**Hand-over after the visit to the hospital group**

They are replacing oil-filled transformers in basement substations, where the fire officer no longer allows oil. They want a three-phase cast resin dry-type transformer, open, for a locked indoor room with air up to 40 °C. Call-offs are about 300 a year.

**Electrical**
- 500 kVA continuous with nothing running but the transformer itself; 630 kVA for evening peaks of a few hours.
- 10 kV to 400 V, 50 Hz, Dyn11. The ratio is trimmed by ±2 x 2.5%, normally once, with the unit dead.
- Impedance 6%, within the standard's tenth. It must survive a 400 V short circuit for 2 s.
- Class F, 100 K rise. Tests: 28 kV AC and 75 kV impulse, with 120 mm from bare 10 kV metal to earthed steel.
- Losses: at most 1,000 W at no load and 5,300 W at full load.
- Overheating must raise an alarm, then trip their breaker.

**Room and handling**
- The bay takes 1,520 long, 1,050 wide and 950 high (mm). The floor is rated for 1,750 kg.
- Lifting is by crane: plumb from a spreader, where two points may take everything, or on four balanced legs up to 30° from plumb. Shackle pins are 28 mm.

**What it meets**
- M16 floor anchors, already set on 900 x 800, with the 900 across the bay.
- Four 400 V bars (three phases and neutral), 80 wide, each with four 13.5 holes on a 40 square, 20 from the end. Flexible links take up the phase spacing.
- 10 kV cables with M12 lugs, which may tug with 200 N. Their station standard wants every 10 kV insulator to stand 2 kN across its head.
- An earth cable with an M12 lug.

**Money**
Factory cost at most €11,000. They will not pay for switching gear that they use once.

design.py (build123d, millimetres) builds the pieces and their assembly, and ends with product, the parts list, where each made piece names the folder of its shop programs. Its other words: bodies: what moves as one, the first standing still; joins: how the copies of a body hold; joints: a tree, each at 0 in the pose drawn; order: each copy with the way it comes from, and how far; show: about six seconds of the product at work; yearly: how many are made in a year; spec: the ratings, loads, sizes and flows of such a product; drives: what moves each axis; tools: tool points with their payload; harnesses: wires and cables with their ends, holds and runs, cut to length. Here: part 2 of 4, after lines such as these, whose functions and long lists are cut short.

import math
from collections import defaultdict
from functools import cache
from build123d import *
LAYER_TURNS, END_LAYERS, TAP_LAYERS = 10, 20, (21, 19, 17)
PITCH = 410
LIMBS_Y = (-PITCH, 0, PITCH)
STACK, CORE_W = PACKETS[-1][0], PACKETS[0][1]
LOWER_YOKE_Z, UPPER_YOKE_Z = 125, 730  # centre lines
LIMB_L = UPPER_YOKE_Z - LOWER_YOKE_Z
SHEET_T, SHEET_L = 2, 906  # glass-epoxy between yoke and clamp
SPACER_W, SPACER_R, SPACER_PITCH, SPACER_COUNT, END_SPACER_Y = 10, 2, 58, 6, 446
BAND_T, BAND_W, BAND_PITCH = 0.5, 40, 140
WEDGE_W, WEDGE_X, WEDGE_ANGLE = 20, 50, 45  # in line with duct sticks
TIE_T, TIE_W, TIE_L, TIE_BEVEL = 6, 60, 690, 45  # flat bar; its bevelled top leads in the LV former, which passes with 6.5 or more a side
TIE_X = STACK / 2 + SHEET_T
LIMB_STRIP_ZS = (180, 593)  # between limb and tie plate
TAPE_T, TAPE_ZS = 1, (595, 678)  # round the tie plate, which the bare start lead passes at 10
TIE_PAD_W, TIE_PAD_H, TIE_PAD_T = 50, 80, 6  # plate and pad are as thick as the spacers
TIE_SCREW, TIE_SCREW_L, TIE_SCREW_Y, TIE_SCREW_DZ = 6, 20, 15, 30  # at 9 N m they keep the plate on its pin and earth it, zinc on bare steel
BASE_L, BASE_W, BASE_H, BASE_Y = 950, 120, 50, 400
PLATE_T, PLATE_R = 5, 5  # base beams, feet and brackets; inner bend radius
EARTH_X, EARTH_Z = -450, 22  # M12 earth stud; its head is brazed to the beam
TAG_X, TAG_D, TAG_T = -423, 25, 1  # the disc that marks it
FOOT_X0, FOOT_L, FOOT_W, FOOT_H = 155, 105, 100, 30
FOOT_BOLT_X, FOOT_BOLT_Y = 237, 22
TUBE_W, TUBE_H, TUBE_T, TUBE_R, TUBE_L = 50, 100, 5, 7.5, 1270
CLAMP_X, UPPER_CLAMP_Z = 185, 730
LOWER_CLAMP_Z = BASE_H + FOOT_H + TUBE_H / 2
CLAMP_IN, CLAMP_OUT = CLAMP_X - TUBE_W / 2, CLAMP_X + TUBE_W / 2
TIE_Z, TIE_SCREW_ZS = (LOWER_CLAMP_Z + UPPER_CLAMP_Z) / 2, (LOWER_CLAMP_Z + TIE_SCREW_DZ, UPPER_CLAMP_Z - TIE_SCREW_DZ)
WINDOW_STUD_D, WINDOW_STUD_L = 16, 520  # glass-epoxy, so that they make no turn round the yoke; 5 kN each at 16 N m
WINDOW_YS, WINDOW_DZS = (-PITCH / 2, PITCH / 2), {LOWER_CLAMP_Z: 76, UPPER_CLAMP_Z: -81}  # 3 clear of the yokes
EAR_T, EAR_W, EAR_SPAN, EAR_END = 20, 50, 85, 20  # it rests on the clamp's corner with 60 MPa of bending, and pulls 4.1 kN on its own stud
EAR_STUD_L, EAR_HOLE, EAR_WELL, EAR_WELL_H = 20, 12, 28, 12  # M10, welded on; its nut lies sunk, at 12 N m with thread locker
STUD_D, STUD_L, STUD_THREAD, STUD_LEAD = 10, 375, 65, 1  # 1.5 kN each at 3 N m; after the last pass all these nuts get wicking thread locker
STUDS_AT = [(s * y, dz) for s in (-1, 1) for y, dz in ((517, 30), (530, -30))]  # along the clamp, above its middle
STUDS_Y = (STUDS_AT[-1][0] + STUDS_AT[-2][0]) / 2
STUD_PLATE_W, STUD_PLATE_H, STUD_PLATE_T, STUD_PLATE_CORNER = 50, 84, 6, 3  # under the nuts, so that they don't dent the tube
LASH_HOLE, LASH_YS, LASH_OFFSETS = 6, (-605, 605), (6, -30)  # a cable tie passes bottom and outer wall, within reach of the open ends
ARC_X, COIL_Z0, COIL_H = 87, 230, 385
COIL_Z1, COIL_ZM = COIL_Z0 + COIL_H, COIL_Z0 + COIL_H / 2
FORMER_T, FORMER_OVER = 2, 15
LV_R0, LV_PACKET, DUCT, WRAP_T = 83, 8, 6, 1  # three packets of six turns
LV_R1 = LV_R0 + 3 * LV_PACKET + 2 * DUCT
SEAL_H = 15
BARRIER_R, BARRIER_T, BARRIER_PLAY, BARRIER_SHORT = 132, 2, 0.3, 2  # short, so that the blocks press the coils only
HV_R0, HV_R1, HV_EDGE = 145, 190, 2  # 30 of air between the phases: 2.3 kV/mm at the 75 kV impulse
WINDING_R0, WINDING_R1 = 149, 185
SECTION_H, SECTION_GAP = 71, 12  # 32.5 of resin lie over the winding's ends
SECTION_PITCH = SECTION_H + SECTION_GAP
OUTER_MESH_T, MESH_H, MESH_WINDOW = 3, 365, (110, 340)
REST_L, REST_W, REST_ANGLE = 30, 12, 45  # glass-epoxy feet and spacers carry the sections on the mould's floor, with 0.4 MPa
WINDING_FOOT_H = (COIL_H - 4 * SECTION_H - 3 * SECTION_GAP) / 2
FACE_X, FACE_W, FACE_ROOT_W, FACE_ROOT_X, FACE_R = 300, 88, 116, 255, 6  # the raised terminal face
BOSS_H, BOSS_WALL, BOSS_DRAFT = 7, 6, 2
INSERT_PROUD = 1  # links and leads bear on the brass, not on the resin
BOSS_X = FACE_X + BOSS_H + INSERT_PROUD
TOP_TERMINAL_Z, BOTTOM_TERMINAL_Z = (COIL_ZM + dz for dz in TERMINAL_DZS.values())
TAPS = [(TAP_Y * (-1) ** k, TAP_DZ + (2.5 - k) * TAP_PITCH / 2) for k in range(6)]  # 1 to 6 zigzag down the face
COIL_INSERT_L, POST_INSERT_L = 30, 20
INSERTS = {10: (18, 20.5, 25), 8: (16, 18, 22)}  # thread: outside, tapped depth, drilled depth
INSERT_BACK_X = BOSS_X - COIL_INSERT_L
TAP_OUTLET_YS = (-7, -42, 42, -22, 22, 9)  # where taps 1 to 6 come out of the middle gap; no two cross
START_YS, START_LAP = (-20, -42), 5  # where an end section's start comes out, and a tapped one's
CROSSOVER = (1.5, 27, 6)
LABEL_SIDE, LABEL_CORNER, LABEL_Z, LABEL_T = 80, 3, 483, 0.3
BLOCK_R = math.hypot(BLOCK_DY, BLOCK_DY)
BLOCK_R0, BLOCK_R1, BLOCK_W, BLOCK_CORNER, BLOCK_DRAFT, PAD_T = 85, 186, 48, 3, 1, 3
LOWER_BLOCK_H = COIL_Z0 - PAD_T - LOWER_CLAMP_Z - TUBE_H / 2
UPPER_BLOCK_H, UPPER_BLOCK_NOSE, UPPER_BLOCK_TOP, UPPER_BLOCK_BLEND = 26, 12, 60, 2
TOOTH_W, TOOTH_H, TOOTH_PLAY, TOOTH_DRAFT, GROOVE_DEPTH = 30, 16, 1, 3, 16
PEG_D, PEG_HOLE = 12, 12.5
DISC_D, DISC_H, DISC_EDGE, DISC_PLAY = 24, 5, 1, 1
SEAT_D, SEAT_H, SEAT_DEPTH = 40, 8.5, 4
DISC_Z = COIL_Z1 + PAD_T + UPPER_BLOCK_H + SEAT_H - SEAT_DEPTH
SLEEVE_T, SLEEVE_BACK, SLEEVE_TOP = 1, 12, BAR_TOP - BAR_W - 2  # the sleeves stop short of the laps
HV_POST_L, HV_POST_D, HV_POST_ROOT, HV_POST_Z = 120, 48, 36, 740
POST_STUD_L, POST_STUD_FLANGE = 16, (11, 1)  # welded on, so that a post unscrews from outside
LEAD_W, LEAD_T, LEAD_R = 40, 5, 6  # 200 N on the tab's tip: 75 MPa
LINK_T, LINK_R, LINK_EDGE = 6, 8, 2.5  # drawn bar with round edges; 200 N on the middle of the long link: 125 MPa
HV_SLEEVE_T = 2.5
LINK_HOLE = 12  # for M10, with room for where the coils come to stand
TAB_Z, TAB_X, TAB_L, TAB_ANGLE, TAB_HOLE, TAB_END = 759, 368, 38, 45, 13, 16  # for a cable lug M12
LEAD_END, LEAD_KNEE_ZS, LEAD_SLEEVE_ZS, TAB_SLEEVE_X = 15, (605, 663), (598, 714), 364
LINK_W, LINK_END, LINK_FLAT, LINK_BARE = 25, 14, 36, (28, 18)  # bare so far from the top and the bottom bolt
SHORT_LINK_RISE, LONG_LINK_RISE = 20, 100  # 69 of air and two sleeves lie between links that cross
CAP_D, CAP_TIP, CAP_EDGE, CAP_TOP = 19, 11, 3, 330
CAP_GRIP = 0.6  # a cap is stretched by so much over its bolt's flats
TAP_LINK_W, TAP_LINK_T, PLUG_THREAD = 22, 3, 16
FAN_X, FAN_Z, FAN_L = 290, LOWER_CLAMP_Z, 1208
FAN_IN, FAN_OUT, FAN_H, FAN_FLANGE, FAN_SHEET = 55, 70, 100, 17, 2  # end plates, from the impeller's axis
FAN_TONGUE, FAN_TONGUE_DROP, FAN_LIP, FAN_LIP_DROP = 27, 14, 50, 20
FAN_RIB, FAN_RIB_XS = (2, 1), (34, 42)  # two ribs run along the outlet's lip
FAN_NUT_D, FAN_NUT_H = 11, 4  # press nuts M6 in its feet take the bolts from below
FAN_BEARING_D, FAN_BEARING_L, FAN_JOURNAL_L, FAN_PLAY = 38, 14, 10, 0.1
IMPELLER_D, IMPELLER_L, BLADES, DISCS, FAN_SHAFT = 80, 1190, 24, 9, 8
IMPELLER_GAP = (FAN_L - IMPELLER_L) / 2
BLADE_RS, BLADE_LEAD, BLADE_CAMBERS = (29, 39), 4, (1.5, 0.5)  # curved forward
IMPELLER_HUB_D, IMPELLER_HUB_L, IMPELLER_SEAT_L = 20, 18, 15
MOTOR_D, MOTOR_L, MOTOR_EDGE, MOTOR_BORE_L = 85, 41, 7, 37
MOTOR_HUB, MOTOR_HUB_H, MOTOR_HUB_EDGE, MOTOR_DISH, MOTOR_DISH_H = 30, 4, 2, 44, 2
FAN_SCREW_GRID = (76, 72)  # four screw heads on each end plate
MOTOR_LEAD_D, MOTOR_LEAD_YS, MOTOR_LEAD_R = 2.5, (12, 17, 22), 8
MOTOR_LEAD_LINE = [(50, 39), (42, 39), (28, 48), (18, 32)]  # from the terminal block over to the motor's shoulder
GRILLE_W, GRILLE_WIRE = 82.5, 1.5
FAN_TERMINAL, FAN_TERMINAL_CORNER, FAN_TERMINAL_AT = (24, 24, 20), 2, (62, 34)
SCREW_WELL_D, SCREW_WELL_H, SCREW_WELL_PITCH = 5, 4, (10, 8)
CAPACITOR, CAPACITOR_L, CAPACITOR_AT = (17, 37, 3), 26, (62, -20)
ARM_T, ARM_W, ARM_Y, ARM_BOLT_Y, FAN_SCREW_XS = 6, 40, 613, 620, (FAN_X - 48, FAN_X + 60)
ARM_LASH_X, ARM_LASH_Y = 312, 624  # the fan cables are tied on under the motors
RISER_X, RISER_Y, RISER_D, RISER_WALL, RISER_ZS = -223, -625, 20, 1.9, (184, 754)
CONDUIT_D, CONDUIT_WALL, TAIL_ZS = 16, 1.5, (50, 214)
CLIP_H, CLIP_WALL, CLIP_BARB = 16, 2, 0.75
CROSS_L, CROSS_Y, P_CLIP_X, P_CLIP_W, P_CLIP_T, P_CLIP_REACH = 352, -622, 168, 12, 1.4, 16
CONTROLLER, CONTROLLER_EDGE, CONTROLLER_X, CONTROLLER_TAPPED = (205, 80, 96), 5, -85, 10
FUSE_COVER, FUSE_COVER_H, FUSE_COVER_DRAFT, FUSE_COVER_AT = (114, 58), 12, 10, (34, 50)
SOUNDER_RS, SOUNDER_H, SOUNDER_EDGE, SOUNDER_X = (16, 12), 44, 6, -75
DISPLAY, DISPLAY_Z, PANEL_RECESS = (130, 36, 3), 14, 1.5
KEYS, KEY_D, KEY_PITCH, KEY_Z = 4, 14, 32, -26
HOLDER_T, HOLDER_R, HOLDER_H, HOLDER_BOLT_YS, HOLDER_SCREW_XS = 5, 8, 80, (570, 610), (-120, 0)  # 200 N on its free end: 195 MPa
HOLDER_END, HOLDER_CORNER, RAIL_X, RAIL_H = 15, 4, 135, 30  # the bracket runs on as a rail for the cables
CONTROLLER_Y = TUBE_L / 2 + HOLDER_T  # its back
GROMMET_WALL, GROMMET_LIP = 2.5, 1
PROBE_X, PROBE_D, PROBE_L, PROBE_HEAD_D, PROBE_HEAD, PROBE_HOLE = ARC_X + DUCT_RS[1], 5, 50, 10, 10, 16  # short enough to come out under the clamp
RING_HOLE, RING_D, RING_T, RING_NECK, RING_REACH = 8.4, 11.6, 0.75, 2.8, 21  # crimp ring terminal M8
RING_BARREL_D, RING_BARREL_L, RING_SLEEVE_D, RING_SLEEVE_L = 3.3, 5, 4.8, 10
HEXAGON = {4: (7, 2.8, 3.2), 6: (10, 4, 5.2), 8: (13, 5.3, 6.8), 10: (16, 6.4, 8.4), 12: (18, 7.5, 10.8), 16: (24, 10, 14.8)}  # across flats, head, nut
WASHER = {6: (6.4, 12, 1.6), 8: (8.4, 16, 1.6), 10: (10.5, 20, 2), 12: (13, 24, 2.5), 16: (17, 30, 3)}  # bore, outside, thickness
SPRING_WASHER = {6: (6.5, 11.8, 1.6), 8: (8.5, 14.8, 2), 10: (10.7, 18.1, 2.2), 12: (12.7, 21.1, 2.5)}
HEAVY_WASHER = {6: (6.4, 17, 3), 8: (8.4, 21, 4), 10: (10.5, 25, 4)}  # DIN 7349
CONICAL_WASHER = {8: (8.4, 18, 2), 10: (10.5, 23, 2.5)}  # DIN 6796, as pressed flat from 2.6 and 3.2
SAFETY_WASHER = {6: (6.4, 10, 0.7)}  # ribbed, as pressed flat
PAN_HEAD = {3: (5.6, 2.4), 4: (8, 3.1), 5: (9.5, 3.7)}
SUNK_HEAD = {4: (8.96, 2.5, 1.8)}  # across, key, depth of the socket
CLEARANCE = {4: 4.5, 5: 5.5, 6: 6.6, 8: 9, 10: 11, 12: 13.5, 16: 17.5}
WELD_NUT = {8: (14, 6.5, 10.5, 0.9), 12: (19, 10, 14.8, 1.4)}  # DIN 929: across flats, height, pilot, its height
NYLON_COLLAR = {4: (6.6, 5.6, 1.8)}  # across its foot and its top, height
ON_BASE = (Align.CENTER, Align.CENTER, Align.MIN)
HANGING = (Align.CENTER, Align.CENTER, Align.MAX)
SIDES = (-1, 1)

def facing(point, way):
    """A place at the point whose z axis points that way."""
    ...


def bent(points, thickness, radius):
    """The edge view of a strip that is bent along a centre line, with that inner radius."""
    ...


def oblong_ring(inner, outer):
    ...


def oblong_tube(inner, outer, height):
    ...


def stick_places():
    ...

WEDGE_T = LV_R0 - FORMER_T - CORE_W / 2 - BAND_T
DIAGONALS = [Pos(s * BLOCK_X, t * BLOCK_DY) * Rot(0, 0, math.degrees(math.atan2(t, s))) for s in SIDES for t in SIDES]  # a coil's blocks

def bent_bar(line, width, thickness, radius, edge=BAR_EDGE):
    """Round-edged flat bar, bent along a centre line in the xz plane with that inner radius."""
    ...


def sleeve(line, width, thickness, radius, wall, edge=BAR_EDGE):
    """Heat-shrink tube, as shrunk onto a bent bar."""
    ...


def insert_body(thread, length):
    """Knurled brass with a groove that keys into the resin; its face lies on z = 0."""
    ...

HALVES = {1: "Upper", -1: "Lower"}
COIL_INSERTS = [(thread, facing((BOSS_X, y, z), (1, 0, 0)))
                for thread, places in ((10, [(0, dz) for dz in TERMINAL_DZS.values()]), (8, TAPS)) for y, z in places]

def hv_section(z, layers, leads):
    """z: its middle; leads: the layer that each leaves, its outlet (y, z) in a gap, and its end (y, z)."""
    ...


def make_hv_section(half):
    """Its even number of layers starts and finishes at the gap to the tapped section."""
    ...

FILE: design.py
@cache
def make_tapped_hv_section(half):
    """It starts at the gap to the end section, so its odd layers end at the coil's middle gap."""
    y, gap_z, own = START_YS[1], half * SECTION_PITCH, slice(0 if half > 0 else 1, None, 2)
    taps = [(layer, (outlet_y, 0), tap) for layer, outlet_y, tap in zip(TAP_LAYERS, TAP_OUTLET_YS[own], TAPS[own])]
    return hv_section(gap_z / 2, TAP_LAYERS[0], [(1, (y, gap_z), (y + START_LAP, gap_z)), *taps])


def make_inner_mesh():
    return oblong_tube(HV_R0, WINDING_R0, MESH_H)


def make_outer_mesh():
    with BuildPart() as part:
        extrude(oblong_ring(WINDING_R1, WINDING_R1 + OUTER_MESH_T), amount=MESH_H / 2, both=True)
        with BuildSketch(Plane.YZ):
            Rectangle(*MESH_WINDOW)  # cut open where the leads come out
        extrude(amount=FACE_X, mode=Mode.SUBTRACT)
    return part.part


REST_SPOKES = [*(Rot(0, 0, s * 90) for s in SIDES), *(Rot(0, 0, end) * Pos(ARC_X, 0) * Rot(0, 0, s * REST_ANGLE) for end in (0, 180) for s in SIDES)]
RESTS = [spoke * Pos((WINDING_R0 + WINDING_R1) / 2, 0) for spoke in REST_SPOKES]
WINDING_FEET = [Pos(0, 0, -COIL_H / 2) * place for place in RESTS]
SECTION_SPACERS = [Pos(0, 0, k * SECTION_PITCH) * place for k in (-1, 0, 1) for place in RESTS]


def make_winding_foot():
    with BuildPart() as part:
        Box(REST_L, REST_W, WINDING_FOOT_H, align=ON_BASE)
    return part.part


def make_section_spacer():
    with BuildPart() as part:
        Box(REST_L, REST_W, SECTION_GAP)
    return part.part


def winding_rests():
    foot, spacer = make_winding_foot(), make_section_spacer()
    return [place * foot for place in WINDING_FEET] + [place * spacer for place in SECTION_SPACERS]


CROSSOVERS = {half: Pos(INSERT_BACK_X + CROSSOVER[0] / 2, sum(START_YS) / 2, half * SECTION_PITCH) for half in HALVES}


def make_crossover():
    """Brazed across the starts of two sections."""
    with BuildPart() as part:
        Box(*CROSSOVER)
    return part.part


def live_parts():
    sections = [make(half) for half in HALVES for make in (make_hv_section, make_tapped_hv_section)]
    crossovers = [place * make_crossover() for place in CROSSOVERS.values()]
    return sections + crossovers + [place * insert_body(thread, COIL_INSERT_L) for thread, place in COIL_INSERTS]


def make_hv_casting():
    with BuildPart() as part:
        with BuildSketch() as plan:
            SlotCenterToCenter(2 * ARC_X, 2 * HV_R1)
            Polygon((FACE_ROOT_X, -FACE_ROOT_W / 2), (FACE_X, -FACE_W / 2), (FACE_X, FACE_W / 2), (FACE_ROOT_X, FACE_ROOT_W / 2), align=None)
            fillet(plan.vertices().filter_by_position(Axis.X, FACE_ROOT_X, FACE_X + 1), FACE_R)
            SlotCenterToCenter(2 * ARC_X, 2 * HV_R0, mode=Mode.SUBTRACT)
        extrude(amount=COIL_H / 2, both=True)
        fillet([e for f in part.faces().filter_by(Axis.Z) for e in f.edges()], HV_EDGE)
        add(make_inner_mesh(), mode=Mode.SUBTRACT)
        add(make_outer_mesh(), mode=Mode.SUBTRACT)
        for thread, place in COIL_INSERTS:
            rim = INSERTS[thread][0] / 2 + BOSS_WALL
            with Locations(place * Pos(0, 0, -INSERT_PROUD)):
                Cone(rim + BOSS_DRAFT, rim, BOSS_H, align=HANGING)
        for shape in live_parts() + winding_rests():
            add(shape, mode=Mode.SUBTRACT)
    return part.part


def make_warning_label():
    with BuildPart() as part:
        with BuildSketch(Plane.XZ) as outline:
            Triangle(a=LABEL_SIDE, B=60, C=60, align=(Align.CENTER, Align.MIN))
            fillet(outline.vertices(), LABEL_CORNER)
        extrude(amount=LABEL_T)
    return part.part


# ======== Coil blocks: x points away from the coil's centre, the origin lies on the pressure screw's axis

BLOCK_IN, BLOCK_OUT = BLOCK_R0 - BLOCK_R, BLOCK_R1 - BLOCK_R
TOOTH_R0, TOOTH_R1 = LV_R1 + WRAP_T + TOOTH_PLAY, HV_R0 - TOOTH_PLAY


def arc_strip(inner, outer, width):
    with BuildSketch() as strip:
        with Locations((-BLOCK_R, 0)):
            Circle(outer)
            Circle(inner, mode=Mode.SUBTRACT)
        Rectangle(BLOCK_R, width, mode=Mode.INTERSECT)
    return strip.sketch


def block_plan():
    with BuildSketch() as plan, Locations(((BLOCK_IN + BLOCK_OUT) / 2, 0)):
        RectangleRounded(BLOCK_OUT - BLOCK_IN, BLOCK_W, BLOCK_CORNER)
    return plan.sketch


def tooth_root():
    with BuildSketch() as root:
        add(arc_strip(TOOTH_R0, TOOTH_R1, TOOTH_W))
        fillet(root.vertices(), BLOCK_CORNER)
    return root.sketch


def tooth():
    """Leads both coils to their places, stands between them, and holds the barrier in its groove."""
    height, gap = PAD_T + TOOTH_H, BARRIER_T / 2 + BARRIER_PLAY
    with BuildPart() as part:
        extrude(tooth_root(), amount=height, taper=TOOTH_DRAFT)
        with BuildSketch(Plane.XZ), Locations((BARRIER_R - BLOCK_R, height - GROOVE_DEPTH)):
            Polygon((-gap, 0), (gap, 0), (2 * gap, GROOVE_DEPTH), (-2 * gap, GROOVE_DEPTH), align=None)
        revolve(axis=Axis((-BLOCK_R, 0, 0), (0, 0, 1)), mode=Mode.SUBTRACT)
    return part.part


def make_lower_block():
    with BuildPart() as part:
        extrude(Plane((0, 0, LOWER_BLOCK_H), x_dir=(1, 0, 0), z_dir=(0, 0, -1)) * block_plan(), amount=LOWER_BLOCK_H, taper=BLOCK_DRAFT)
        add(Pos(0, 0, LOWER_BLOCK_H) * tooth())
        with BuildSketch(-Plane.XY):
            Circle(PEG_D / 2)
        extrude(amount=TUBE_T, taper=TOOTH_DRAFT)
    return part.part


def make_upper_block():
    with BuildPart() as part:
        extrude(block_plan(), amount=UPPER_BLOCK_H, taper=BLOCK_DRAFT)
        with BuildSketch(Plane.XZ) as profile:
            Polygon((BLOCK_IN, 0), (BLOCK_OUT, 0), (BLOCK_OUT, UPPER_BLOCK_NOSE), (UPPER_BLOCK_TOP / 2, UPPER_BLOCK_H),
                    (-UPPER_BLOCK_TOP / 2, UPPER_BLOCK_H), (-UPPER_BLOCK_TOP / 2 - UPPER_BLOCK_BLEND, UPPER_BLOCK_NOSE),
                    (BLOCK_IN, UPPER_BLOCK_NOSE), align=None)
            fillet(profile.vertices().filter_by_position(Axis.Y, UPPER_BLOCK_NOSE, UPPER_BLOCK_H), UPPER_BLOCK_BLEND)
        extrude(amount=BLOCK_W, both=True, mode=Mode.INTERSECT)
        add(Rot(180, 0, 0) * tooth())
        with BuildSketch(Plane.XY.offset(UPPER_BLOCK_H)):
            Circle(SEAT_D / 2)
        extrude(amount=SEAT_H, taper=TOOTH_DRAFT)
        with BuildSketch(Plane.XY.offset(UPPER_BLOCK_H + SEAT_H)):
            Circle((DISC_D + DISC_PLAY) / 2)
        extrude(amount=-SEAT_DEPTH, taper=TOOTH_DRAFT, mode=Mode.SUBTRACT)
    return part.part


def make_block_pad():
    with BuildPart() as part:
        with BuildSketch():
            add(block_plan())
            add(tooth_root(), mode=Mode.SUBTRACT)
        extrude(amount=PAD_T)
    return part.part


def make_pressure_disc():
    with BuildPart() as part:
        Cylinder(DISC_D / 2, DISC_H, align=ON_BASE)
        chamfer(part.edges().filter_by(GeomType.CIRCLE), DISC_EDGE)
    return part.part


# ======== HV connections

LEAD_X0, LEAD_X1 = BOSS_X + LINK_T + LEAD_T / 2, CLAMP_OUT + HV_POST_L + LEAD_T / 2
TAB_WAY = Vector(math.cos(math.radians(TAB_ANGLE)), 0, -math.sin(math.radians(TAB_ANGLE)))
TAB_TIP = Vector(TAB_X, 0, TAB_Z) + TAB_WAY * TAB_L
TAB_AT, TAB_NORMAL = TAB_TIP - TAB_WAY * TAB_END, TAB_WAY.cross(Vector(0, 1, 0))
HV_LEAD_LINE = [(LEAD_X0, TOP_TERMINAL_Z - LEAD_END), (LEAD_X0, LEAD_KNEE_ZS[0]), (LEAD_X1, LEAD_KNEE_ZS[1]),
                (LEAD_X1, TAB_Z), (TAB_X, TAB_Z), (TAB_TIP.X, TAB_TIP.Z)]
HV_LEAD_HOLES = [(LINK_HOLE, Vector(LEAD_X0, 0, TOP_TERMINAL_Z), Vector(1, 0, 0)),  # diameter, middle, axis
                 (LINK_HOLE, Vector(LEAD_X1, 0, HV_POST_Z), Vector(-1, 0, 0)),
                 (TAB_HOLE, TAB_AT, TAB_NORMAL)]


def make_hv_lead():
    with BuildPart() as part:
        add(bent_bar(HV_LEAD_LINE, LEAD_W, LEAD_T, LEAD_R))
        for d, at, axis in HV_LEAD_HOLES:
            with Locations(facing(at, axis)):
                Hole(d / 2, LEAD_T)
    return part.part


def make_hv_lead_sleeve():
    return sleeve([(LEAD_X0, LEAD_SLEEVE_ZS[0]), *HV_LEAD_LINE[1:3], (LEAD_X1, LEAD_SLEEVE_ZS[1])], LEAD_W, LEAD_T, LEAD_R, HV_SLEEVE_T)


def make_tab_sleeve():
    """A thin band that marks the phase, from the middle of the bend over the post to the tab."""
    with BuildPart() as part:
        add(sleeve([(LEAD_X1, HV_POST_Z), (LEAD_X1, TAB_Z), (TAB_SLEEVE_X, TAB_Z)], LEAD_W, LEAD_T, LEAD_R, SLEEVE_T))
        split(bisect_by=Plane((LEAD_X1, 0, TAB_Z), z_dir=(1, 0, 1)))
    return part.part


def link_line(limbs, rise):
    """A delta link over so many limb pitches, stepped out at 45 degrees to clear the taps and the other links."""
    span = math.hypot(limbs * PITCH, TOP_TERMINAL_Z - BOTTOM_TERMINAL_Z)
    return [(-LINK_END, 0), (LINK_FLAT, 0), (LINK_FLAT + rise, rise), (span - LINK_FLAT - rise, rise), (span - LINK_FLAT, 0), (span + LINK_END, 0)]


SHORT_LINK_LINE, LONG_LINK_LINE = link_line(1, SHORT_LINK_RISE), link_line(2, LONG_LINK_RISE)


def delta_link(line):
    with BuildPart() as part:
        add(bent_bar(line, LINK_W, LINK_T, LINK_R, LINK_EDGE))
        with Locations((0, 0), (line[-1][0] - LINK_END, 0)):
            Hole(LINK_HOLE / 2, LINK_T)
    return part.part


def make_short_delta_link():
    return delta_link(SHORT_LINK_LINE)


def make_long_delta_link():
    return delta_link(LONG_LINK_LINE)


def make_link_sleeve(line):
    return sleeve([(LINK_BARE[0], 0), *line[1:-1], (line[-1][0] - LINK_END - LINK_BARE[1], 0)], LINK_W, LINK_T, LINK_R, HV_SLEEVE_T, LINK_EDGE)


LINKED_TAPS = TAPS[2:4]  # 3 and 4: the rated 10 kV
TAP_SPAN = math.dist(*LINKED_TAPS)


def make_tap_link():
    with BuildPart() as part:
        with BuildSketch():
            SlotCenterToCenter(TAP_SPAN, TAP_LINK_W)
            with GridLocations(TAP_SPAN, 0, 2, 1):
                Circle(CLEARANCE[8] / 2, mode=Mode.SUBTRACT)
        extrude(amount=TAP_LINK_T)
    return part.part


def cap(height):
    with BuildPart() as part:
        with BuildSketch(Plane.XZ) as profile:
            Polygon((0, 0), (CAP_D / 2, 0), (CAP_D / 2, height / 2), (CAP_TIP / 2, height), (0, height), align=None)
            fillet(profile.vertices().group_by(Axis.Y)[-1].sort_by(Axis.X)[-1], CAP_EDGE)
        revolve(axis=Axis.Z)
    return part.part


TAP_BOLT_X = BOSS_X + TAP_LINK_T + HEAVY_WASHER[8][2] + CONICAL_WASHER[8][2]


def make_tap_plug():
    with BuildPart() as part:
        add(cap(CAP_TOP - BOSS_X))
        Cylinder(8 / 2, PLUG_THREAD, align=HANGING)
    return part.part


def make_bolt_cap():
    with BuildPart() as part:
        add(cap(CAP_TOP - TAP_BOLT_X))
        with BuildSketch():
            RegularPolygon((HEXAGON[8][0] - CAP_GRIP) / 2, 6, major_radius=False)
        extrude(amount=HEXAGON[8][1], mode=Mode.SUBTRACT)
    return part.part


# ======== Fans: bought units, built about the impeller's axis with the motor at -y; side -1 is the mirrored LV unit

FAN_FEET = [(x - FAN_X, s * ARM_Y) for x in FAN_SCREW_XS for s in SIDES]


def make_fan_housing(side):
    top, scroll, screw_head = FAN_H / 2, FAN_H / 2 - FAN_SHEET, pan_head(4)
    with BuildPart() as part:
        with BuildSketch(Plane.YZ.offset(-FAN_IN)):  # end plates with their flanges
            with GridLocations(FAN_L + FAN_FLANGE, 0, 2, 1):
                Rectangle(FAN_FLANGE, FAN_H)
            with GridLocations(FAN_L + FAN_FLANGE + 2 * FAN_SHEET, 0, 2, 1):
                Rectangle(FAN_FLANGE, FAN_H - 2 * FAN_SHEET, mode=Mode.SUBTRACT)
        extrude(amount=FAN_IN + FAN_OUT)
        lip, front = top - FAN_SHEET / 2, FAN_LIP - FAN_SHEET / 2
        rear_wall = bent([(-scroll, lip), (-scroll, -scroll), (FAN_LIP, -scroll)], FAN_SHEET, scroll - 2 * FAN_SHEET)
        tongue = bent([(front, top - FAN_LIP_DROP), (front, lip), (FAN_TONGUE, lip), (FAN_TONGUE, top - FAN_TONGUE_DROP)], FAN_SHEET, FAN_SHEET)
        for sheet in (rear_wall, tongue):
            extrude(Plane.XZ * sheet, amount=FAN_L / 2, both=True)
        with Locations((-FAN_IN, 0, lip)):
            Box(FAN_IN - scroll + FAN_SHEET / 2, FAN_L, FAN_SHEET, align=(Align.MIN, Align.CENTER, Align.CENTER))
        with Locations(*[(x, 0, top) for x in FAN_RIB_XS]):
            Box(FAN_RIB[0], FAN_L, FAN_RIB[1], align=ON_BASE)
        with Locations(facing((0, FAN_L / 2, 0), (0, 1, 0))):
            Cylinder(FAN_BEARING_D / 2, FAN_BEARING_L, align=ON_BASE)  # the far bearing in its rubber seat
        with Locations(facing((0, 0, 0), (0, 1, 0))):
            Cylinder((FAN_SHAFT + FAN_PLAY) / 2, FAN_L + 2 * (FAN_JOURNAL_L + 1), mode=Mode.SUBTRACT)
        with Locations(*[(x, y, -scroll) for x, y in FAN_FEET]):
            Cylinder(FAN_NUT_D / 2, FAN_NUT_H, align=ON_BASE)
            Hole(6 / 2, FAN_NUT_H)
        with Locations(*[(x, y, top) for x, y in FAN_FEET]):
            Hole(CLEARANCE[4] / 2, 2 * FAN_SHEET)  # for an air guide
        with Locations(*[Rot(90 * s, 0, 0) * Pos(0, 0, FAN_L / 2 + FAN_SHEET) for s in SIDES]), GridLocations(*FAN_SCREW_GRID, 2, 2):
            add(screw_head)
        if side < 0:
            mirror(about=Plane.YZ, mode=Mode.REPLACE)
    return part.part


def make_fan_impeller(side):
    with BuildSketch() as blade:
        with BuildLine():
            for camber in BLADE_CAMBERS:
                SagittaArc((BLADE_RS[0], 0), (BLADE_RS[1], -side * BLADE_LEAD), side * camber)
        make_face()
    with BuildPart() as part:
        with BuildSketch(Plane.XZ), PolarLocations(0, BLADES):
            add(blade.sketch)
        extrude(amount=IMPELLER_L / 2, both=True)
        with Locations(*[facing((0, IMPELLER_L * (k / (DISCS - 1) - 0.5), 0), (0, 1, 0)) for k in range(DISCS)]):
            Cylinder(IMPELLER_D / 2, FAN_SHEET)
        with Locations(facing((0, IMPELLER_L / 2, 0), (0, 1, 0))):
            Cylinder(FAN_SHAFT / 2, IMPELLER_GAP + FAN_JOURNAL_L, align=ON_BASE)  # journal
        with Locations(facing((0, -IMPELLER_L / 2, 0), (0, 1, 0))):
            Cylinder(IMPELLER_HUB_D / 2, IMPELLER_HUB_L, align=ON_BASE)
            Hole(FAN_SHAFT / 2, IMPELLER_SEAT_L)
    return part.part


def make_fan_motor():
    with BuildPart() as part:
        Cylinder(MOTOR_D / 2, MOTOR_L, align=ON_BASE)
        fillet(part.edges().sort_by(Axis.Z)[-1], MOTOR_EDGE)
        with Locations((0, 0, MOTOR_L)):
            Cylinder(MOTOR_DISH / 2, MOTOR_DISH_H, align=HANGING, mode=Mode.SUBTRACT)
            Cylinder(MOTOR_HUB / 2, 2 * MOTOR_HUB_H)  # rear bearing seat
        fillet(part.edges().sort_by(Axis.Z)[-1], MOTOR_HUB_EDGE)
        Cylinder((FAN_SHAFT + FAN_PLAY) / 2, MOTOR_BORE_L, align=ON_BASE, mode=Mode.SUBTRACT)
    return part.part


def make_fan_motor_shaft():
    with BuildPart() as part:
        Cylinder(FAN_SHAFT / 2, MOTOR_BORE_L, align=ON_BASE)
        Cylinder(FAN_SHAFT / 2, IMPELLER_GAP + IMPELLER_SEAT_L, align=HANGING)
    return part.part


def make_fan_grille(length, bays, along):
    """Welded wire mesh; its wires are square."""
    across, rows = (GRILLE_W - GRILLE_WIRE) / bays, int((length - GRILLE_WIRE) // along)
    opening = Wire.make_rect(across - GRILLE_WIRE, along - GRILLE_WIRE)
    mesh = Face(Wire.make_rect(GRILLE_W, length), [place * opening for place in GridLocations(across, along, bays, rows)])
    with BuildPart() as part:
        extrude(mesh, amount=GRILLE_WIRE, dir=(0, 0, 1), clean=False)
    return part.part


def make_fan_terminal():
    (width, depth, height), screw_head = FAN_TERMINAL, pan_head(3)
    with BuildPart() as part:
        with BuildSketch(Plane.XZ):
            RectangleRounded(width, height, FAN_TERMINAL_CORNER)
        extrude(amount=depth)
        with Locations(Plane.XZ.offset(depth)), GridLocations(*SCREW_WELL_PITCH, 2, 2):
            Hole(SCREW_WELL_D / 2, SCREW_WELL_H)
        add(Plane.XZ.offset(depth) * screw_head)
    return part.part


def make_fan_motor_lead():
    with BuildPart() as part:
        with BuildLine(Plane.XZ) as way:
            FilletPolyline(*MOTOR_LEAD_LINE, radius=MOTOR_LEAD_R)
        with BuildSketch(way.wire() ^ 0):
            Circle(MOTOR_LEAD_D / 2)
        sweep()
        with Locations(Plane.XZ):
            Cylinder(MOTOR_D / 2, MOTOR_L, mode=Mode.SUBTRACT)
    return part.part


def make_fan_capacitor():
    with BuildPart() as part:
        with BuildSketch(Plane.XZ):
            RectangleRounded(*CAPACITOR)
        extrude(amount=CAPACITOR_L)
    return part.part


ARM_HOLES = [(CLEARANCE[8], -CLAMP_X, ARM_Y - ARM_BOLT_Y), (LASH_HOLE, -ARM_LASH_X, ARM_Y - ARM_LASH_Y),
             *((CLEARANCE[6], -x, 0) for x in FAN_SCREW_XS)]  # across, x, y
ARM_TAPS = [(5, -P_CLIP_X, ARM_Y + CROSS_Y + P_CLIP_REACH)]


def fan_arm(notched):
    """Built as it lies at the LV fan's motor end; the others are turned over."""
    with BuildPart() as part:
        with BuildSketch():
            with Locations((-(CLAMP_IN + FAN_X + FAN_OUT) / 2, 0)):
                RectangleRounded(FAN_X + FAN_OUT - CLAMP_IN, ARM_W, 3)
            for d, x, y in ARM_HOLES + ARM_TAPS:
                with Locations((x, y)):
                    Circle(d / 2, mode=Mode.SUBTRACT)
            if notched:
                with Locations((RISER_X, ARM_Y + RISER_Y - ARM_W / 2)):
                    SlotCenterToCenter(ARM_W, CONDUIT_D + 2, rotation=90, mode=Mode.SUBTRACT)
        extrude(amount=ARM_T / 2, both=True)
    return part.part


def make_fan_arm():
    return fan_arm(False)


def make_notched_fan_arm():
    return fan_arm(True)


# ======== Conduits, probes and controller

def conduit(d, wall, length):
    with BuildPart() as part:
        Cylinder(d / 2, length, align=ON_BASE)
        Hole(d / 2 - wall)
    return part.part


def make_riser_conduit():
    return conduit(RISER_D, RISER_WALL, RISER_ZS[1] - RISER_ZS[0])


def make_tail_conduit():
    return conduit(CONDUIT_D, CONDUIT_WALL, TAIL_ZS[1] - TAIL_ZS[0])


def make_cross_conduit():
    return conduit(CONDUIT_D, CONDUIT_WALL, CROSS_L)


def make_saddle_clip(d):
    """The conduit snaps in from -x; the foot lies against the clamp."""
    foot = -RISER_X - CLAMP_OUT
    with BuildPart() as part:
        with BuildSketch():
            Circle(d / 2 + CLIP_WALL)
            Rectangle(foot, CLIP_H, align=(Align.MIN, Align.CENTER))
            Circle(d / 2, mode=Mode.SUBTRACT)
            Rectangle(d, d - 2 * CLIP_BARB, align=(Align.MAX, Align.CENTER), mode=Mode.SUBTRACT)
        extrude(amount=CLIP_H / 2, both=True)
        with Locations(facing((d / 2, 0, 0), (-1, 0, 0))):
            CounterSinkHole(CLEARANCE[4] / 2, SUNK_HEAD[4][0] / 2, foot, counter_sink_angle=90)
    return part.part


def make_p_clip():
    """The conduit runs along y over x = 0; the screw is at +x."""
    ring = CONDUIT_D / 2 + P_CLIP_T
    with BuildPart() as part:
        with BuildSketch(Plane.XZ):
            Rectangle(P_CLIP_REACH + P_CLIP_W / 2, 2 * P_CLIP_T, align=(Align.MIN, Align.MIN))
            with Locations((0, ring)):
                Circle(ring)
                Circle(CONDUIT_D / 2, mode=Mode.SUBTRACT)
        extrude(amount=P_CLIP_W / 2, both=True)
        with Locations((P_CLIP_REACH, 0)):
            Hole(CLEARANCE[5] / 2)
    return part.part


def make_grommet(hole):
    with BuildPart() as part:
        with BuildSketch(Plane.XZ):
            with Locations((hole / 2 + GROMMET_LIP, 0)):
                RectangleRounded(GROMMET_WALL + GROMMET_LIP, TUBE_T + 4, 1, align=(Align.MAX, Align.CENTER))
                Rectangle(2 * GROMMET_LIP, TUBE_T, mode=Mode.SUBTRACT)
        revolve(axis=Axis.Z)
    return part.part


def make_probe():
    with BuildPart() as part:
        Cylinder(PROBE_D / 2, PROBE_L, align=HANGING)
        Cylinder(PROBE_HEAD_D / 2, PROBE_HEAD, align=ON_BASE)
    return part.part


def make_ring_terminal():
    """The wire enters its sleeve at the origin, and the ring lies toward +z."""
    with BuildPart() as part:
        with BuildSketch(Plane.XZ.offset(RING_BARREL_D / 2 - RING_T)), Locations((0, RING_REACH)):
            Circle(RING_D / 2)
            Rectangle(RING_NECK, RING_REACH - RING_SLEEVE_L, align=(Align.CENTER, Align.MAX))
            Circle(RING_HOLE / 2, mode=Mode.SUBTRACT)
        extrude(amount=RING_T)
        with Locations((0, 0, RING_SLEEVE_L)):
            Cylinder(RING_BARREL_D / 2, RING_BARREL_L, align=HANGING)
            Cylinder(RING_BARREL_D / 2 - RING_T, RING_BARREL_L, align=HANGING, mode=Mode.SUBTRACT)
    return part.part


def make_ring_sleeve():
    """As stretched over the barrel."""
    with BuildPart() as part:
        Cylinder(RING_SLEEVE_D / 2, RING_SLEEVE_L, align=ON_BASE)
        Hole(RING_BARREL_D / 2)
    return part.part


HOLDER_LINE = [(-CLAMP_IN + HOLDER_T / 2, HOLDER_BOLT_YS[0] - HOLDER_END), (-CLAMP_IN + HOLDER_T / 2, CONTROLLER_Y - HOLDER_T / 2),
               (RAIL_X, CONTROLLER_Y - HOLDER_T / 2)]


def make_controller_bracket():
    with BuildPart() as part:
        extrude(bent(HOLDER_LINE, HOLDER_T, HOLDER_R), amount=HOLDER_H / 2, both=True)
        with Locations(*[(HOLDER_SCREW_XS[1] + HOLDER_END, CONTROLLER_Y, s * (RAIL_H + HOLDER_H) / 2) for s in SIDES]):
            Box(RAIL_X, 4 * HOLDER_T, HOLDER_H, align=(Align.MIN, Align.CENTER, Align.CENTER), mode=Mode.SUBTRACT)
        fillet([e for e in part.edges().filter_by(GeomType.LINE) if math.isclose(e.length, HOLDER_T, abs_tol=1e-4)], HOLDER_CORNER)
        with Locations(*[facing((-CLAMP_IN, y, 0), (1, 0, 0)) for y in HOLDER_BOLT_YS]):
            Hole(CLEARANCE[6] / 2, 2 * HOLDER_T)
        with Locations(*[facing((x, CONTROLLER_Y, 0), (0, 1, 0)) for x in HOLDER_SCREW_XS]):
            Hole(CLEARANCE[6] / 2, 2 * HOLDER_T)
    return part.part


def make_controller():
    """Its back lies on y = 0, and it is read from +y."""
    width, depth, height = CONTROLLER
    with BuildPart() as part:
        Box(width, depth, height, align=(Align.CENTER, Align.MIN, Align.CENTER))
        fillet(part.edges().filter_by(Axis.Y), CONTROLLER_EDGE)
        with BuildSketch(Plane.XY.offset(height / 2)), Locations(FUSE_COVER_AT):
            RectangleRounded(*FUSE_COVER, CONTROLLER_EDGE)
        extrude(amount=FUSE_COVER_H, taper=FUSE_COVER_DRAFT)
        with Locations((SOUNDER_X, depth / 2, height / 2)):
            Cone(*SOUNDER_RS, SOUNDER_H, align=ON_BASE)
        fillet(part.edges().group_by(Axis.Z)[-1], SOUNDER_EDGE)
        with BuildSketch(Plane.XZ.offset(-depth)):
            with Locations((0, DISPLAY_Z)):
                RectangleRounded(*DISPLAY)
            with Locations((0, KEY_Z)), GridLocations(KEY_PITCH, 0, KEYS, 1):
                Circle(KEY_D / 2)
        extrude(amount=PANEL_RECESS, mode=Mode.SUBTRACT)
        with Locations(*[facing((x - CONTROLLER_X, 0, 0), (0, -1, 0)) for x in HOLDER_SCREW_XS]):
            Hole(6 / 2, CONTROLLER_TAPPED)
    return part.part


# ======== Fasteners

def hexagon(flats, height):
    corner = flats / math.cos(math.radians(30)) / 2
    edge = 0.8 * (corner - flats / 2)
    with BuildPart() as part:
        with BuildSketch():
            RegularPolygon(flats / 2, 6, major_radius=False)
        extrude(amount=height)
        with BuildSketch(Plane.XZ):
            Polygon((0, 0), (flats / 2 - 0.1, 0), (corner + 0.1, edge), (corner + 0.1, height - edge), (flats / 2 - 0.1, height), (0, height), align=None)
        revolve(axis=Axis.Z, mode=Mode.INTERSECT)
    return part.part


def shank(d, length):
    with BuildPart() as part:
        Cylinder(d / 2, length, align=HANGING)
        chamfer(part.edges().sort_by(Axis.Z)[0], 0.5)
    return part.part


def make_bolt(d, length):
    with BuildPart() as part:
        add(hexagon(*HEXAGON[d][:2]))
        add(shank(d, length))
    return part.part


def make_weld_stud(length):
    flange, height = POST_STUD_FLANGE
    with BuildPart() as part:
        add(shank(10, length))
        Cylinder(flange / 2, height, align=HANGING)
    return part.part


def make_nut(d, height=None):
    with BuildPart() as part:
        add(hexagon(HEXAGON[d][0], height or HEXAGON[d][2]))
        Hole(d / 2)
    return part.part


def make_weld_nut(d):
    flats, height, pilot, pilot_h = WELD_NUT[d]
    with BuildPart() as part:
        add(hexagon(flats, height))
        Cylinder(pilot / 2, pilot_h, align=HANGING)
        Hole(d / 2)
    return part.part


def make_nylon_insert_nut(d):
    foot, top, height = NYLON_COLLAR[d]
    with BuildPart() as part:
        add(make_nut(d))
        with Locations((0, 0, HEXAGON[d][2])):
            Cone(foot / 2, top / 2, height, align=ON_BASE)
        Hole(d / 2)
    return part.part


def make_washer(d, sizes=WASHER):
    bore, outside, thickness = sizes[d]
    with BuildPart() as part:
        Cylinder(outside / 2, thickness, align=ON_BASE)
        Hole(bore / 2)
    return part.part

def make_spring_washer(d):
    bore, outside, thickness = SPRING_WASHER[d]
    with BuildPart() as part:
        Cylinder(outside / 2, thickness, align=ON_BASE)
        Hole(bore / 2)
        with Locations(Location((outside / 2, 0, thickness / 2), (30, 0, 0))):
            Box(outside * 0.6, 0.5, 4 * thickness, mode=Mode.SUBTRACT)
    return part.part


def pan_head(d):
    head, height = PAN_HEAD[d]
    with BuildPart() as part:
        Cylinder(head / 2, height, align=ON_BASE)
        fillet(part.edges().sort_by(Axis.Z)[-1], height / 2)
        with Locations((0, 0, height)), PolarLocations(0, 2, angular_range=180):
            Box(d, d / 5, height, mode=Mode.SUBTRACT)
    return part.part


def make_pan_screw(d, length):
    with BuildPart() as part:
        add(pan_head(d))
        add(shank(d, length))
    return part.part


def make_countersunk_screw(d, length):
    head, key, socket = SUNK_HEAD[d]
    with BuildPart() as part:
        Cone(d / 2, head / 2, (head - d) / 2, align=HANGING)
        add(shank(d, length))
        with BuildSketch():
            RegularPolygon(key / 2, 6, major_radius=False)
        extrude(amount=-socket, mode=Mode.SUBTRACT)
    return part.part


# ======== Layout: where each copy stands, what joins it, and the order in which it goes in

PLACES, JOINS, ORDER = defaultdict(list), [], []
UP, DOWN = (0, 0, 1), (0, 0, -1)
TURNED = {1: Rot(0, 0, 0), -1: Rot(0, 0, 180)}  # for the HV side, for the LV side
UPENDED = {1: Rot(0, 0, 0), -1: Rot(180, 0, 0)}
PHASES = dict(zip("ABC", LIMBS_Y))


def many(piece, places):
    """Lists copies of a piece, and gives their names."""
    first = len(PLACES[piece])
    PLACES[piece] += places
    return [f"{piece}-{k + 1}" for k in range(first, len(PLACES[piece]))]


def one(piece, place):
    return many(piece, [place])[0]


def listed(names):
    return [names] if isinstance(names, str) else list(names)


def join(names, others, kind):
    JOINS.extend([a, b, kind] for a in listed(names) for b in listed(others))


def shrunk(sleeves, bar):
    join(sleeves, bar, "crimp")  # shrunk on with hot air


def stretched(cover, over):
    join(cover, over, "press")  # rubber that is pushed on by hand and grips by its stretch


def put(names, way=None, travel=30):
    return {"put": listed(names), **({"from": list(way), "travel": travel} if way else {})}


def led(names, *moves):
    return {"put": listed(names), "path": [list(move) for move in moves]}


def formed(names, how):
    return {"put": listed(names), "in_place": how}


def group(name, *steps):
    ORDER.append({"group": name, "steps": list(steps)})
    return f"@{name}"


def stacked(pieces, points, way, then=None):
    """Steps that stack (piece, thickness, travel) on each point; then: a second move, where the straight way is short."""
    steps, height = [], 0
    for piece, thickness, travel in pieces:
        names = many(piece, [facing(p, way) * Pos(0, 0, height) for p in points])
        steps.append(led(names, Vector(way) * travel, then) if then else put(names, way, travel))
        height += thickness
    return steps


def washers(d, travel=8):
    return [(f"Washer M{d}", WASHER[d][2], travel), (f"Spring washer M{d}", SPRING_WASHER[d][2], travel)]


def contact_washers(d, travel=8):
    """For joints that carry current: the conical washer keeps up the pressure as the copper settles, and the heavy one spreads it."""
    return [(f"Heavy washer M{d}", HEAVY_WASHER[d][2], travel), (f"Conical washer M{d}", CONICAL_WASHER[d][2], travel)]


def bolted(d, length, points, way, then=None, under=washers):
    return stacked([*under(d), (f"Bolt M{d}x{length}", 0, length + 2)], points, way, then)


def nutted(d, points, way, travel, then=None, under=washers):
    return stacked([*under(d, travel), (f"Nut M{d}", 0, travel)], points, way, then)


def yoke_insulation(name, side, z):
    ys = [s * y for s in SIDES for y in [*(SPACER_PITCH * (k + 1) for k in range(SPACER_COUNT)), END_SPACER_Y]]
    sheet = one("Yoke sheet", Pos(side * (STACK + SHEET_T) / 2, 0, z))
    spacers = many("Yoke spacer", [Pos(side * (TIE_X + CLAMP_IN) / 2, y, z) for y in ys])
    join(spacers, sheet, "glue")
    return sheet, group(name, put(sheet), put(spacers, (side, 0, 0)))


def taped_tie_plate(side, y):
    plate = one("Tie plate", Pos(side * TIE_X, y, TIE_Z) * TURNED[side])
    tape = one("Tie plate tape", Pos(side * (TIE_X + TIE_T / 2), y, TAPE_ZS[0]))
    join(tape, plate, "glue")
    return group(f"{plate} taped", put(plate), formed(tape, "wound"))


def clamp_fittings(tube, side, z):
    """Steps that give a clamp its tie pins and window ears: those that weld, and those that follow the paint."""
    way = math.copysign(1, WINDOW_DZS[z])  # toward the coils
    window_z, outward, inward = z + WINDOW_DZS[z], (side, 0, 0), (-side, 0, 0)
    pad_x, stud_z = side * (CLAMP_IN - TIE_PAD_T), window_z - way * EAR_SPAN
    pads = many("Tie pad", [Pos(pad_x, y, z) * TURNED[side] * UPENDED[way] for y in LIMBS_Y])
    pins = many("Tie pin", [facing((pad_x, y, z), outward) for y in LIMBS_Y])
    studs = many("Ear stud", [facing((side * CLAMP_OUT, y, stud_z), inward) for y in WINDOW_YS])
    ears = many("Window ear", [Pos(side * CLAMP_OUT, y, window_z) * TURNED[side] * UPENDED[-way] for y in WINDOW_YS])
    join(pads + studs, tube, "weld")  # the pads along their upright sides, the studs by drawn arc
    for pin, pad in zip(pins, pads):
        join(pin, [pad, tube], "press")
    wells = [(side * (CLAMP_OUT + EAR_T - EAR_WELL_H), y, stud_z) for y in WINDOW_YS]
    nuts = stacked([washers(10, EAR_T)[0], ("Nut M10", 0, EAR_T)], wells, outward)
    return [put(pads, inward), put(studs, outward)], [put(pins, inward), put(ears, outward), *nuts]


def tie_screws(side, z, then=None):
    """They go in through the holes in the clamp's outer wall, in a deep socket; their tips stop 0.7 short of the yoke sheet."""
    points = [(side * (CLAMP_IN + TUBE_T), y + s * TIE_SCREW_Y, z) for y in LIMBS_Y for s in SIDES]
    return stacked([(f"Heavy washer M{TIE_SCREW}", HEAVY_WASHER[TIE_SCREW][2], TUBE_W), (f"Safety washer M{TIE_SCREW}", SAFETY_WASHER[TIE_SCREW][2], TUBE_W),
                    ("Tie screw", 0, TUBE_W + TIE_PAD_T + TIE_T)], points, (side, 0, 0), then)


def clamp_studs(z):
    """The end studs go in first: they keep the clamps upright against the pull of the window studs."""
    for end in SIDES:
        plates = many("Stud plate", [Pos(s * (CLAMP_IN + TUBE_T + STUD_PLATE_T / 2), end * STUDS_Y, z) * TURNED[end] for s in SIDES])
        ORDER.append(put(plates, (0, end, 0), TUBE_L / 2 - STUDS_Y + STUD_PLATE_W))
    studs = many("Clamp stud", [facing((0, y, z + dz), (1, 0, 0)) for y, dz in STUDS_AT])
    ORDER.append(put(studs, (1, 0, 0), STUD_L + TUBE_W))
    for side in SIDES:
        ORDER.extend(nutted(STUD_D, [(side * (CLAMP_IN + TUBE_T + STUD_PLATE_T), y, z + dz) for y, dz in STUDS_AT], (side, 0, 0), TUBE_W))
    window_z = z + WINDOW_DZS[z]
    ORDER.append(put(many("Window stud", [facing((0, y, window_z), (1, 0, 0)) for y in WINDOW_YS]), (1, 0, 0), WINDOW_STUD_L))
    for side in SIDES:
        ORDER.extend(stacked([("Window washer", WASHER[WINDOW_STUD_D][2], 35), ("Window nut", 0, 35)],
                             [(side * (CLAMP_OUT + EAR_T), y, window_z) for y in WINDOW_YS], (side, 0, 0)))


def moulded_post(piece, place, length, insert="Post insert"):
    name = one(piece, place)
    inserts = many(insert, [place * Rot(180, 0, 0), place * Pos(0, 0, length)])
    join(name, inserts, "overmould")
    return group(f"{name} moulded", put(inserts), formed(name, "poured"))


def lay_base_and_core():
    beams = many("Base beam", [TURNED[s] * Pos(0, -BASE_Y, 0) for s in (1, -1)])
    pads = many("Core pad", [Pos(0, s * BASE_Y, BASE_H) for s in SIDES])
    lower_yoke = one("Lower yoke", Pos(0, 0, LOWER_YOKE_Z) * Rot(180, 0, 0))
    middle = LOWER_YOKE_Z + LIMB_L / 2
    limbs = many("Outer limb", [Pos(0, -PITCH, middle) * Rot(180, 0, 0), Pos(0, PITCH, middle)])
    limbs.insert(1, one("Centre limb", Pos(0, 0, middle)))
    for pad, beam in zip(pads, beams):
        join(pad, beam, "glue")
    flange = -BASE_Y - BASE_W / 2
    stud = one("Earth bolt", facing((EARTH_X, flange + PLATE_T, EARTH_Z), (0, 1, 0)))
    join(stud, beams[0], "solder")  # brazed with a torch round its head, before the beam is painted
    earthed_beam = group("earthed base beam", put(beams[0]), put(stud, (0, 1, 0), 40))
    join(limbs, lower_yoke, "glue")  # the laps hold by friction, and the resin coat only seals them
    # Limbs and lower yoke are stacked flat as one, book by book, then clamped and stood up; here they go in whole
    ORDER.extend([put(earthed_beam), put(beams[1], UP), put(pads, UP), put(lower_yoke, UP), put(limbs, UP, 200)])
    for side, label in zip(SIDES, ("LV", "HV")):
        sheet, packing = yoke_insulation(f"lower {label} packing", side, LOWER_CLAMP_Z)
        strips = many("Limb strip", [Pos(side * (STACK + SHEET_T) / 2, y, LIMB_STRIP_ZS[0]) for y in LIMBS_Y])
        join(sheet, lower_yoke, "glue")
        for strip, limb in zip(strips, limbs):
            join(strip, limb, "glue")
        ORDER.extend(put(names, (side, 0, 0)) for names in (packing, strips))
    for side, label in zip(SIDES, ("LV", "HV")):
        tube = one("Lower clamp", TURNED[side] * Pos(CLAMP_X, 0, LOWER_CLAMP_Z))
        feet = many("Clamp foot", [TURNED[side] * Pos(FOOT_X0, s * BASE_Y, BASE_H) for s in SIDES])
        join(feet, tube, "weld")  # MAG fillets of 4, as on all of the frame; their beads are left off
        plates = [taped_tie_plate(side, y) for y in LIMBS_Y]  # set square and drawn against their pins on the bench, with the upper clamp as their jig
        welded, fitted = clamp_fittings(tube, side, LOWER_CLAMP_Z)
        clamp = group(f"lower {label} clamp", put(tube), *welded, put(feet, DOWN), *fitted,
                      put(plates, (-side, 0, 0)), *tie_screws(side, TIE_SCREW_ZS[0]))
        ORDER.append(put(clamp, (side, 0, 0), 330))
    clamp_studs(LOWER_CLAMP_Z)
    for limb, y in zip(limbs, LIMBS_Y):
        bands = many("Limb band", [Pos(0, y, COIL_ZM + k * BAND_PITCH) for k in (-1, 0, 1)])
        join(bands, limb, "glue")
        ORDER.append(formed(bands, "wound"))
    holes = [(s * FOOT_BOLT_X, t * BASE_Y + u * FOOT_BOLT_Y) for s in SIDES for t in SIDES for u in SIDES]
    ORDER.extend(stacked([washers(12)[0], ("Bolt M12x35", 0, 60)], [(x, y, BASE_H + PLATE_T) for x, y in holes], UP))
    ORDER.extend(nutted(12, [(x, y, BASE_H - PLATE_T) for x, y in holes], DOWN, BASE_H))  # with the base on trestles
    ORDER.extend(nutted(12, [(EARTH_X, flange, EARTH_Z)], (0, -1, 0), 30))
    tag = one("Earth tag", facing((TAG_X, flange, EARTH_Z), (0, -1, 0)))
    join(tag, beams[0], "glue")
    ORDER.append(put(tag, (0, -1, 0)))


def block_places(z):
    return [Pos(0, y, z) * place for y in LIMBS_Y for place in DIAGONALS]


def hv_coil(phase, y):
    at = Pos(0, y, COIL_ZM)
    inner, outer, casting = (one(piece, at) for piece in ("Inner mesh", "Outer mesh", "HV casting"))
    ends, tapped = ([one(f"{label} {piece}", at) for label in HALVES.values()] for piece in ("HV section", "tapped HV section"))
    crossovers = many("Crossover", [at * place for place in CROSSOVERS.values()])
    terminals, taps = (many(piece, [at * place for thread, place in COIL_INSERTS if thread == d]) for piece, d in (("Terminal insert", 10), ("Tap insert", 8)))
    join(ends + tapped, [inner, outer], "glue")  # wound tight on each other; the casting's resin bonds them
    for k, crossover in enumerate(crossovers):
        join(crossover, [tapped[k], ends[k]], "solder")  # brazed with a small torch on the lead-outs, as are the inserts
        join(terminals[k], ends[k], "solder")
        join(taps[k::2], tapped[k], "solder")
    feet, spacers = ({s: many(piece, [at * place for place in places if s * place.position.Y > 0]) for s in SIDES}
                     for piece, places in (("Winding foot", WINDING_FEET), ("Section spacer", SECTION_SPACERS)))
    for s in SIDES:
        join(feet[s], ends[1], "glue")  # a dab of resin keeps feet and spacers in place until the mould is shut
        for k, spacer in enumerate(spacers[s]):
            join(spacer, (ends[1], tapped[1], tapped[0])[k // len(feet[s])], "glue")
    brazed, rests = crossovers + terminals + taps, {s: feet[s] + spacers[s] for s in SIDES}
    join(casting, [inner, outer, *ends, *tapped, *brazed, *rests[-1], *rests[1]], "overmould")  # cast round them under vacuum
    return group(f"HV coil {phase}", put(inner), formed(ends + tapped, "wound"), *(put(rests[s], (0, s, 0), 80) for s in SIDES),
                 put(brazed, (1, 0, 0)), formed(outer, "wound"), formed(casting, "poured"))


def lv_coil(phase, y):
    at = Pos(0, y, COIL_ZM)
    former, winding, wrap = (one(piece, at) for piece in ("LV former", "LV winding", "LV wrap"))
    start, bar, start_sleeve, bar_sleeve = (one(piece, Pos(0, y, 0)) for piece in ("LV start lead", "LV phase bar", "LV start sleeve", f"LV sleeve {phase}"))
    sticks = many("Duct stick", [at * place for place in stick_places()])
    seals = many("LV end seal", [at * Pos(0, 0, s * (COIL_H - SEAL_H) / 2) for s in SIDES])
    join([start, bar], winding, "weld")  # TIG, along the ends of the foil
    join([former, wrap, *sticks, *seals], winding, "glue")  # the prepreg cures it all into one
    shrunk(start_sleeve, start)
    shrunk(bar_sleeve, bar)
    # The foil is wound onto the former, with the sticks laid in as it goes; here both follow the winding
    return group(f"LV coil {phase}", put(start), formed(winding, "wound"), put(bar, (-1, 0, 0), 10), put(sticks, UP, 620), formed(wrap, "wound"),
                 put(former, DOWN, 420), formed(seals, "poured"), formed([start_sleeve, bar_sleeve], "threaded"))


def lay_coils():
    seats = many("Lower block", block_places(COIL_Z0 - PAD_T - LOWER_BLOCK_H))
    ORDER.append(put(seats, UP))
    ORDER.append(put(many("Block pad", block_places(COIL_Z0 - PAD_T)), UP))
    for k, (phase, y) in enumerate(PHASES.items()):
        barrier = one("Barrier", Pos(0, y, COIL_Z0 + TOOTH_H - GROOVE_DEPTH))
        join(seats[4 * k:4 * k + 4], barrier, "glue")  # bedded in silicone, so that it doesn't buzz
        for name in (hv_coil(phase, y), barrier, lv_coil(phase, y)):
            ORDER.append(put(name, UP, 650))
        wedges = many("Limb wedge", [Pos(s * WEDGE_X, y, COIL_Z0 + SEAL_H) * TURNED[t] * Pos(0, LV_R0 - FORMER_T - WEDGE_T / 2) for s in SIDES for t in SIDES])
        join(wedges, f"LV former-{k + 1}", "glue")  # dressed to a driving fit, and locked with a brush of resin
        ORDER.append(put(wedges, UP, 600))
    label = one("Warning label", Pos(0, -PITCH - HV_R1, LABEL_Z))
    join(label, "HV casting-1", "glue")
    pads = many("Block pad", [place * Rot(180, 0, 0) for place in block_places(COIL_Z1 + PAD_T)])
    blocks = many("Upper block", block_places(COIL_Z1 + PAD_T))
    discs = many("Pressure disc", block_places(DISC_Z))
    ORDER.extend([put(label, (0, -1, 0)), put(pads, UP), put(blocks, UP), put(discs, UP)])
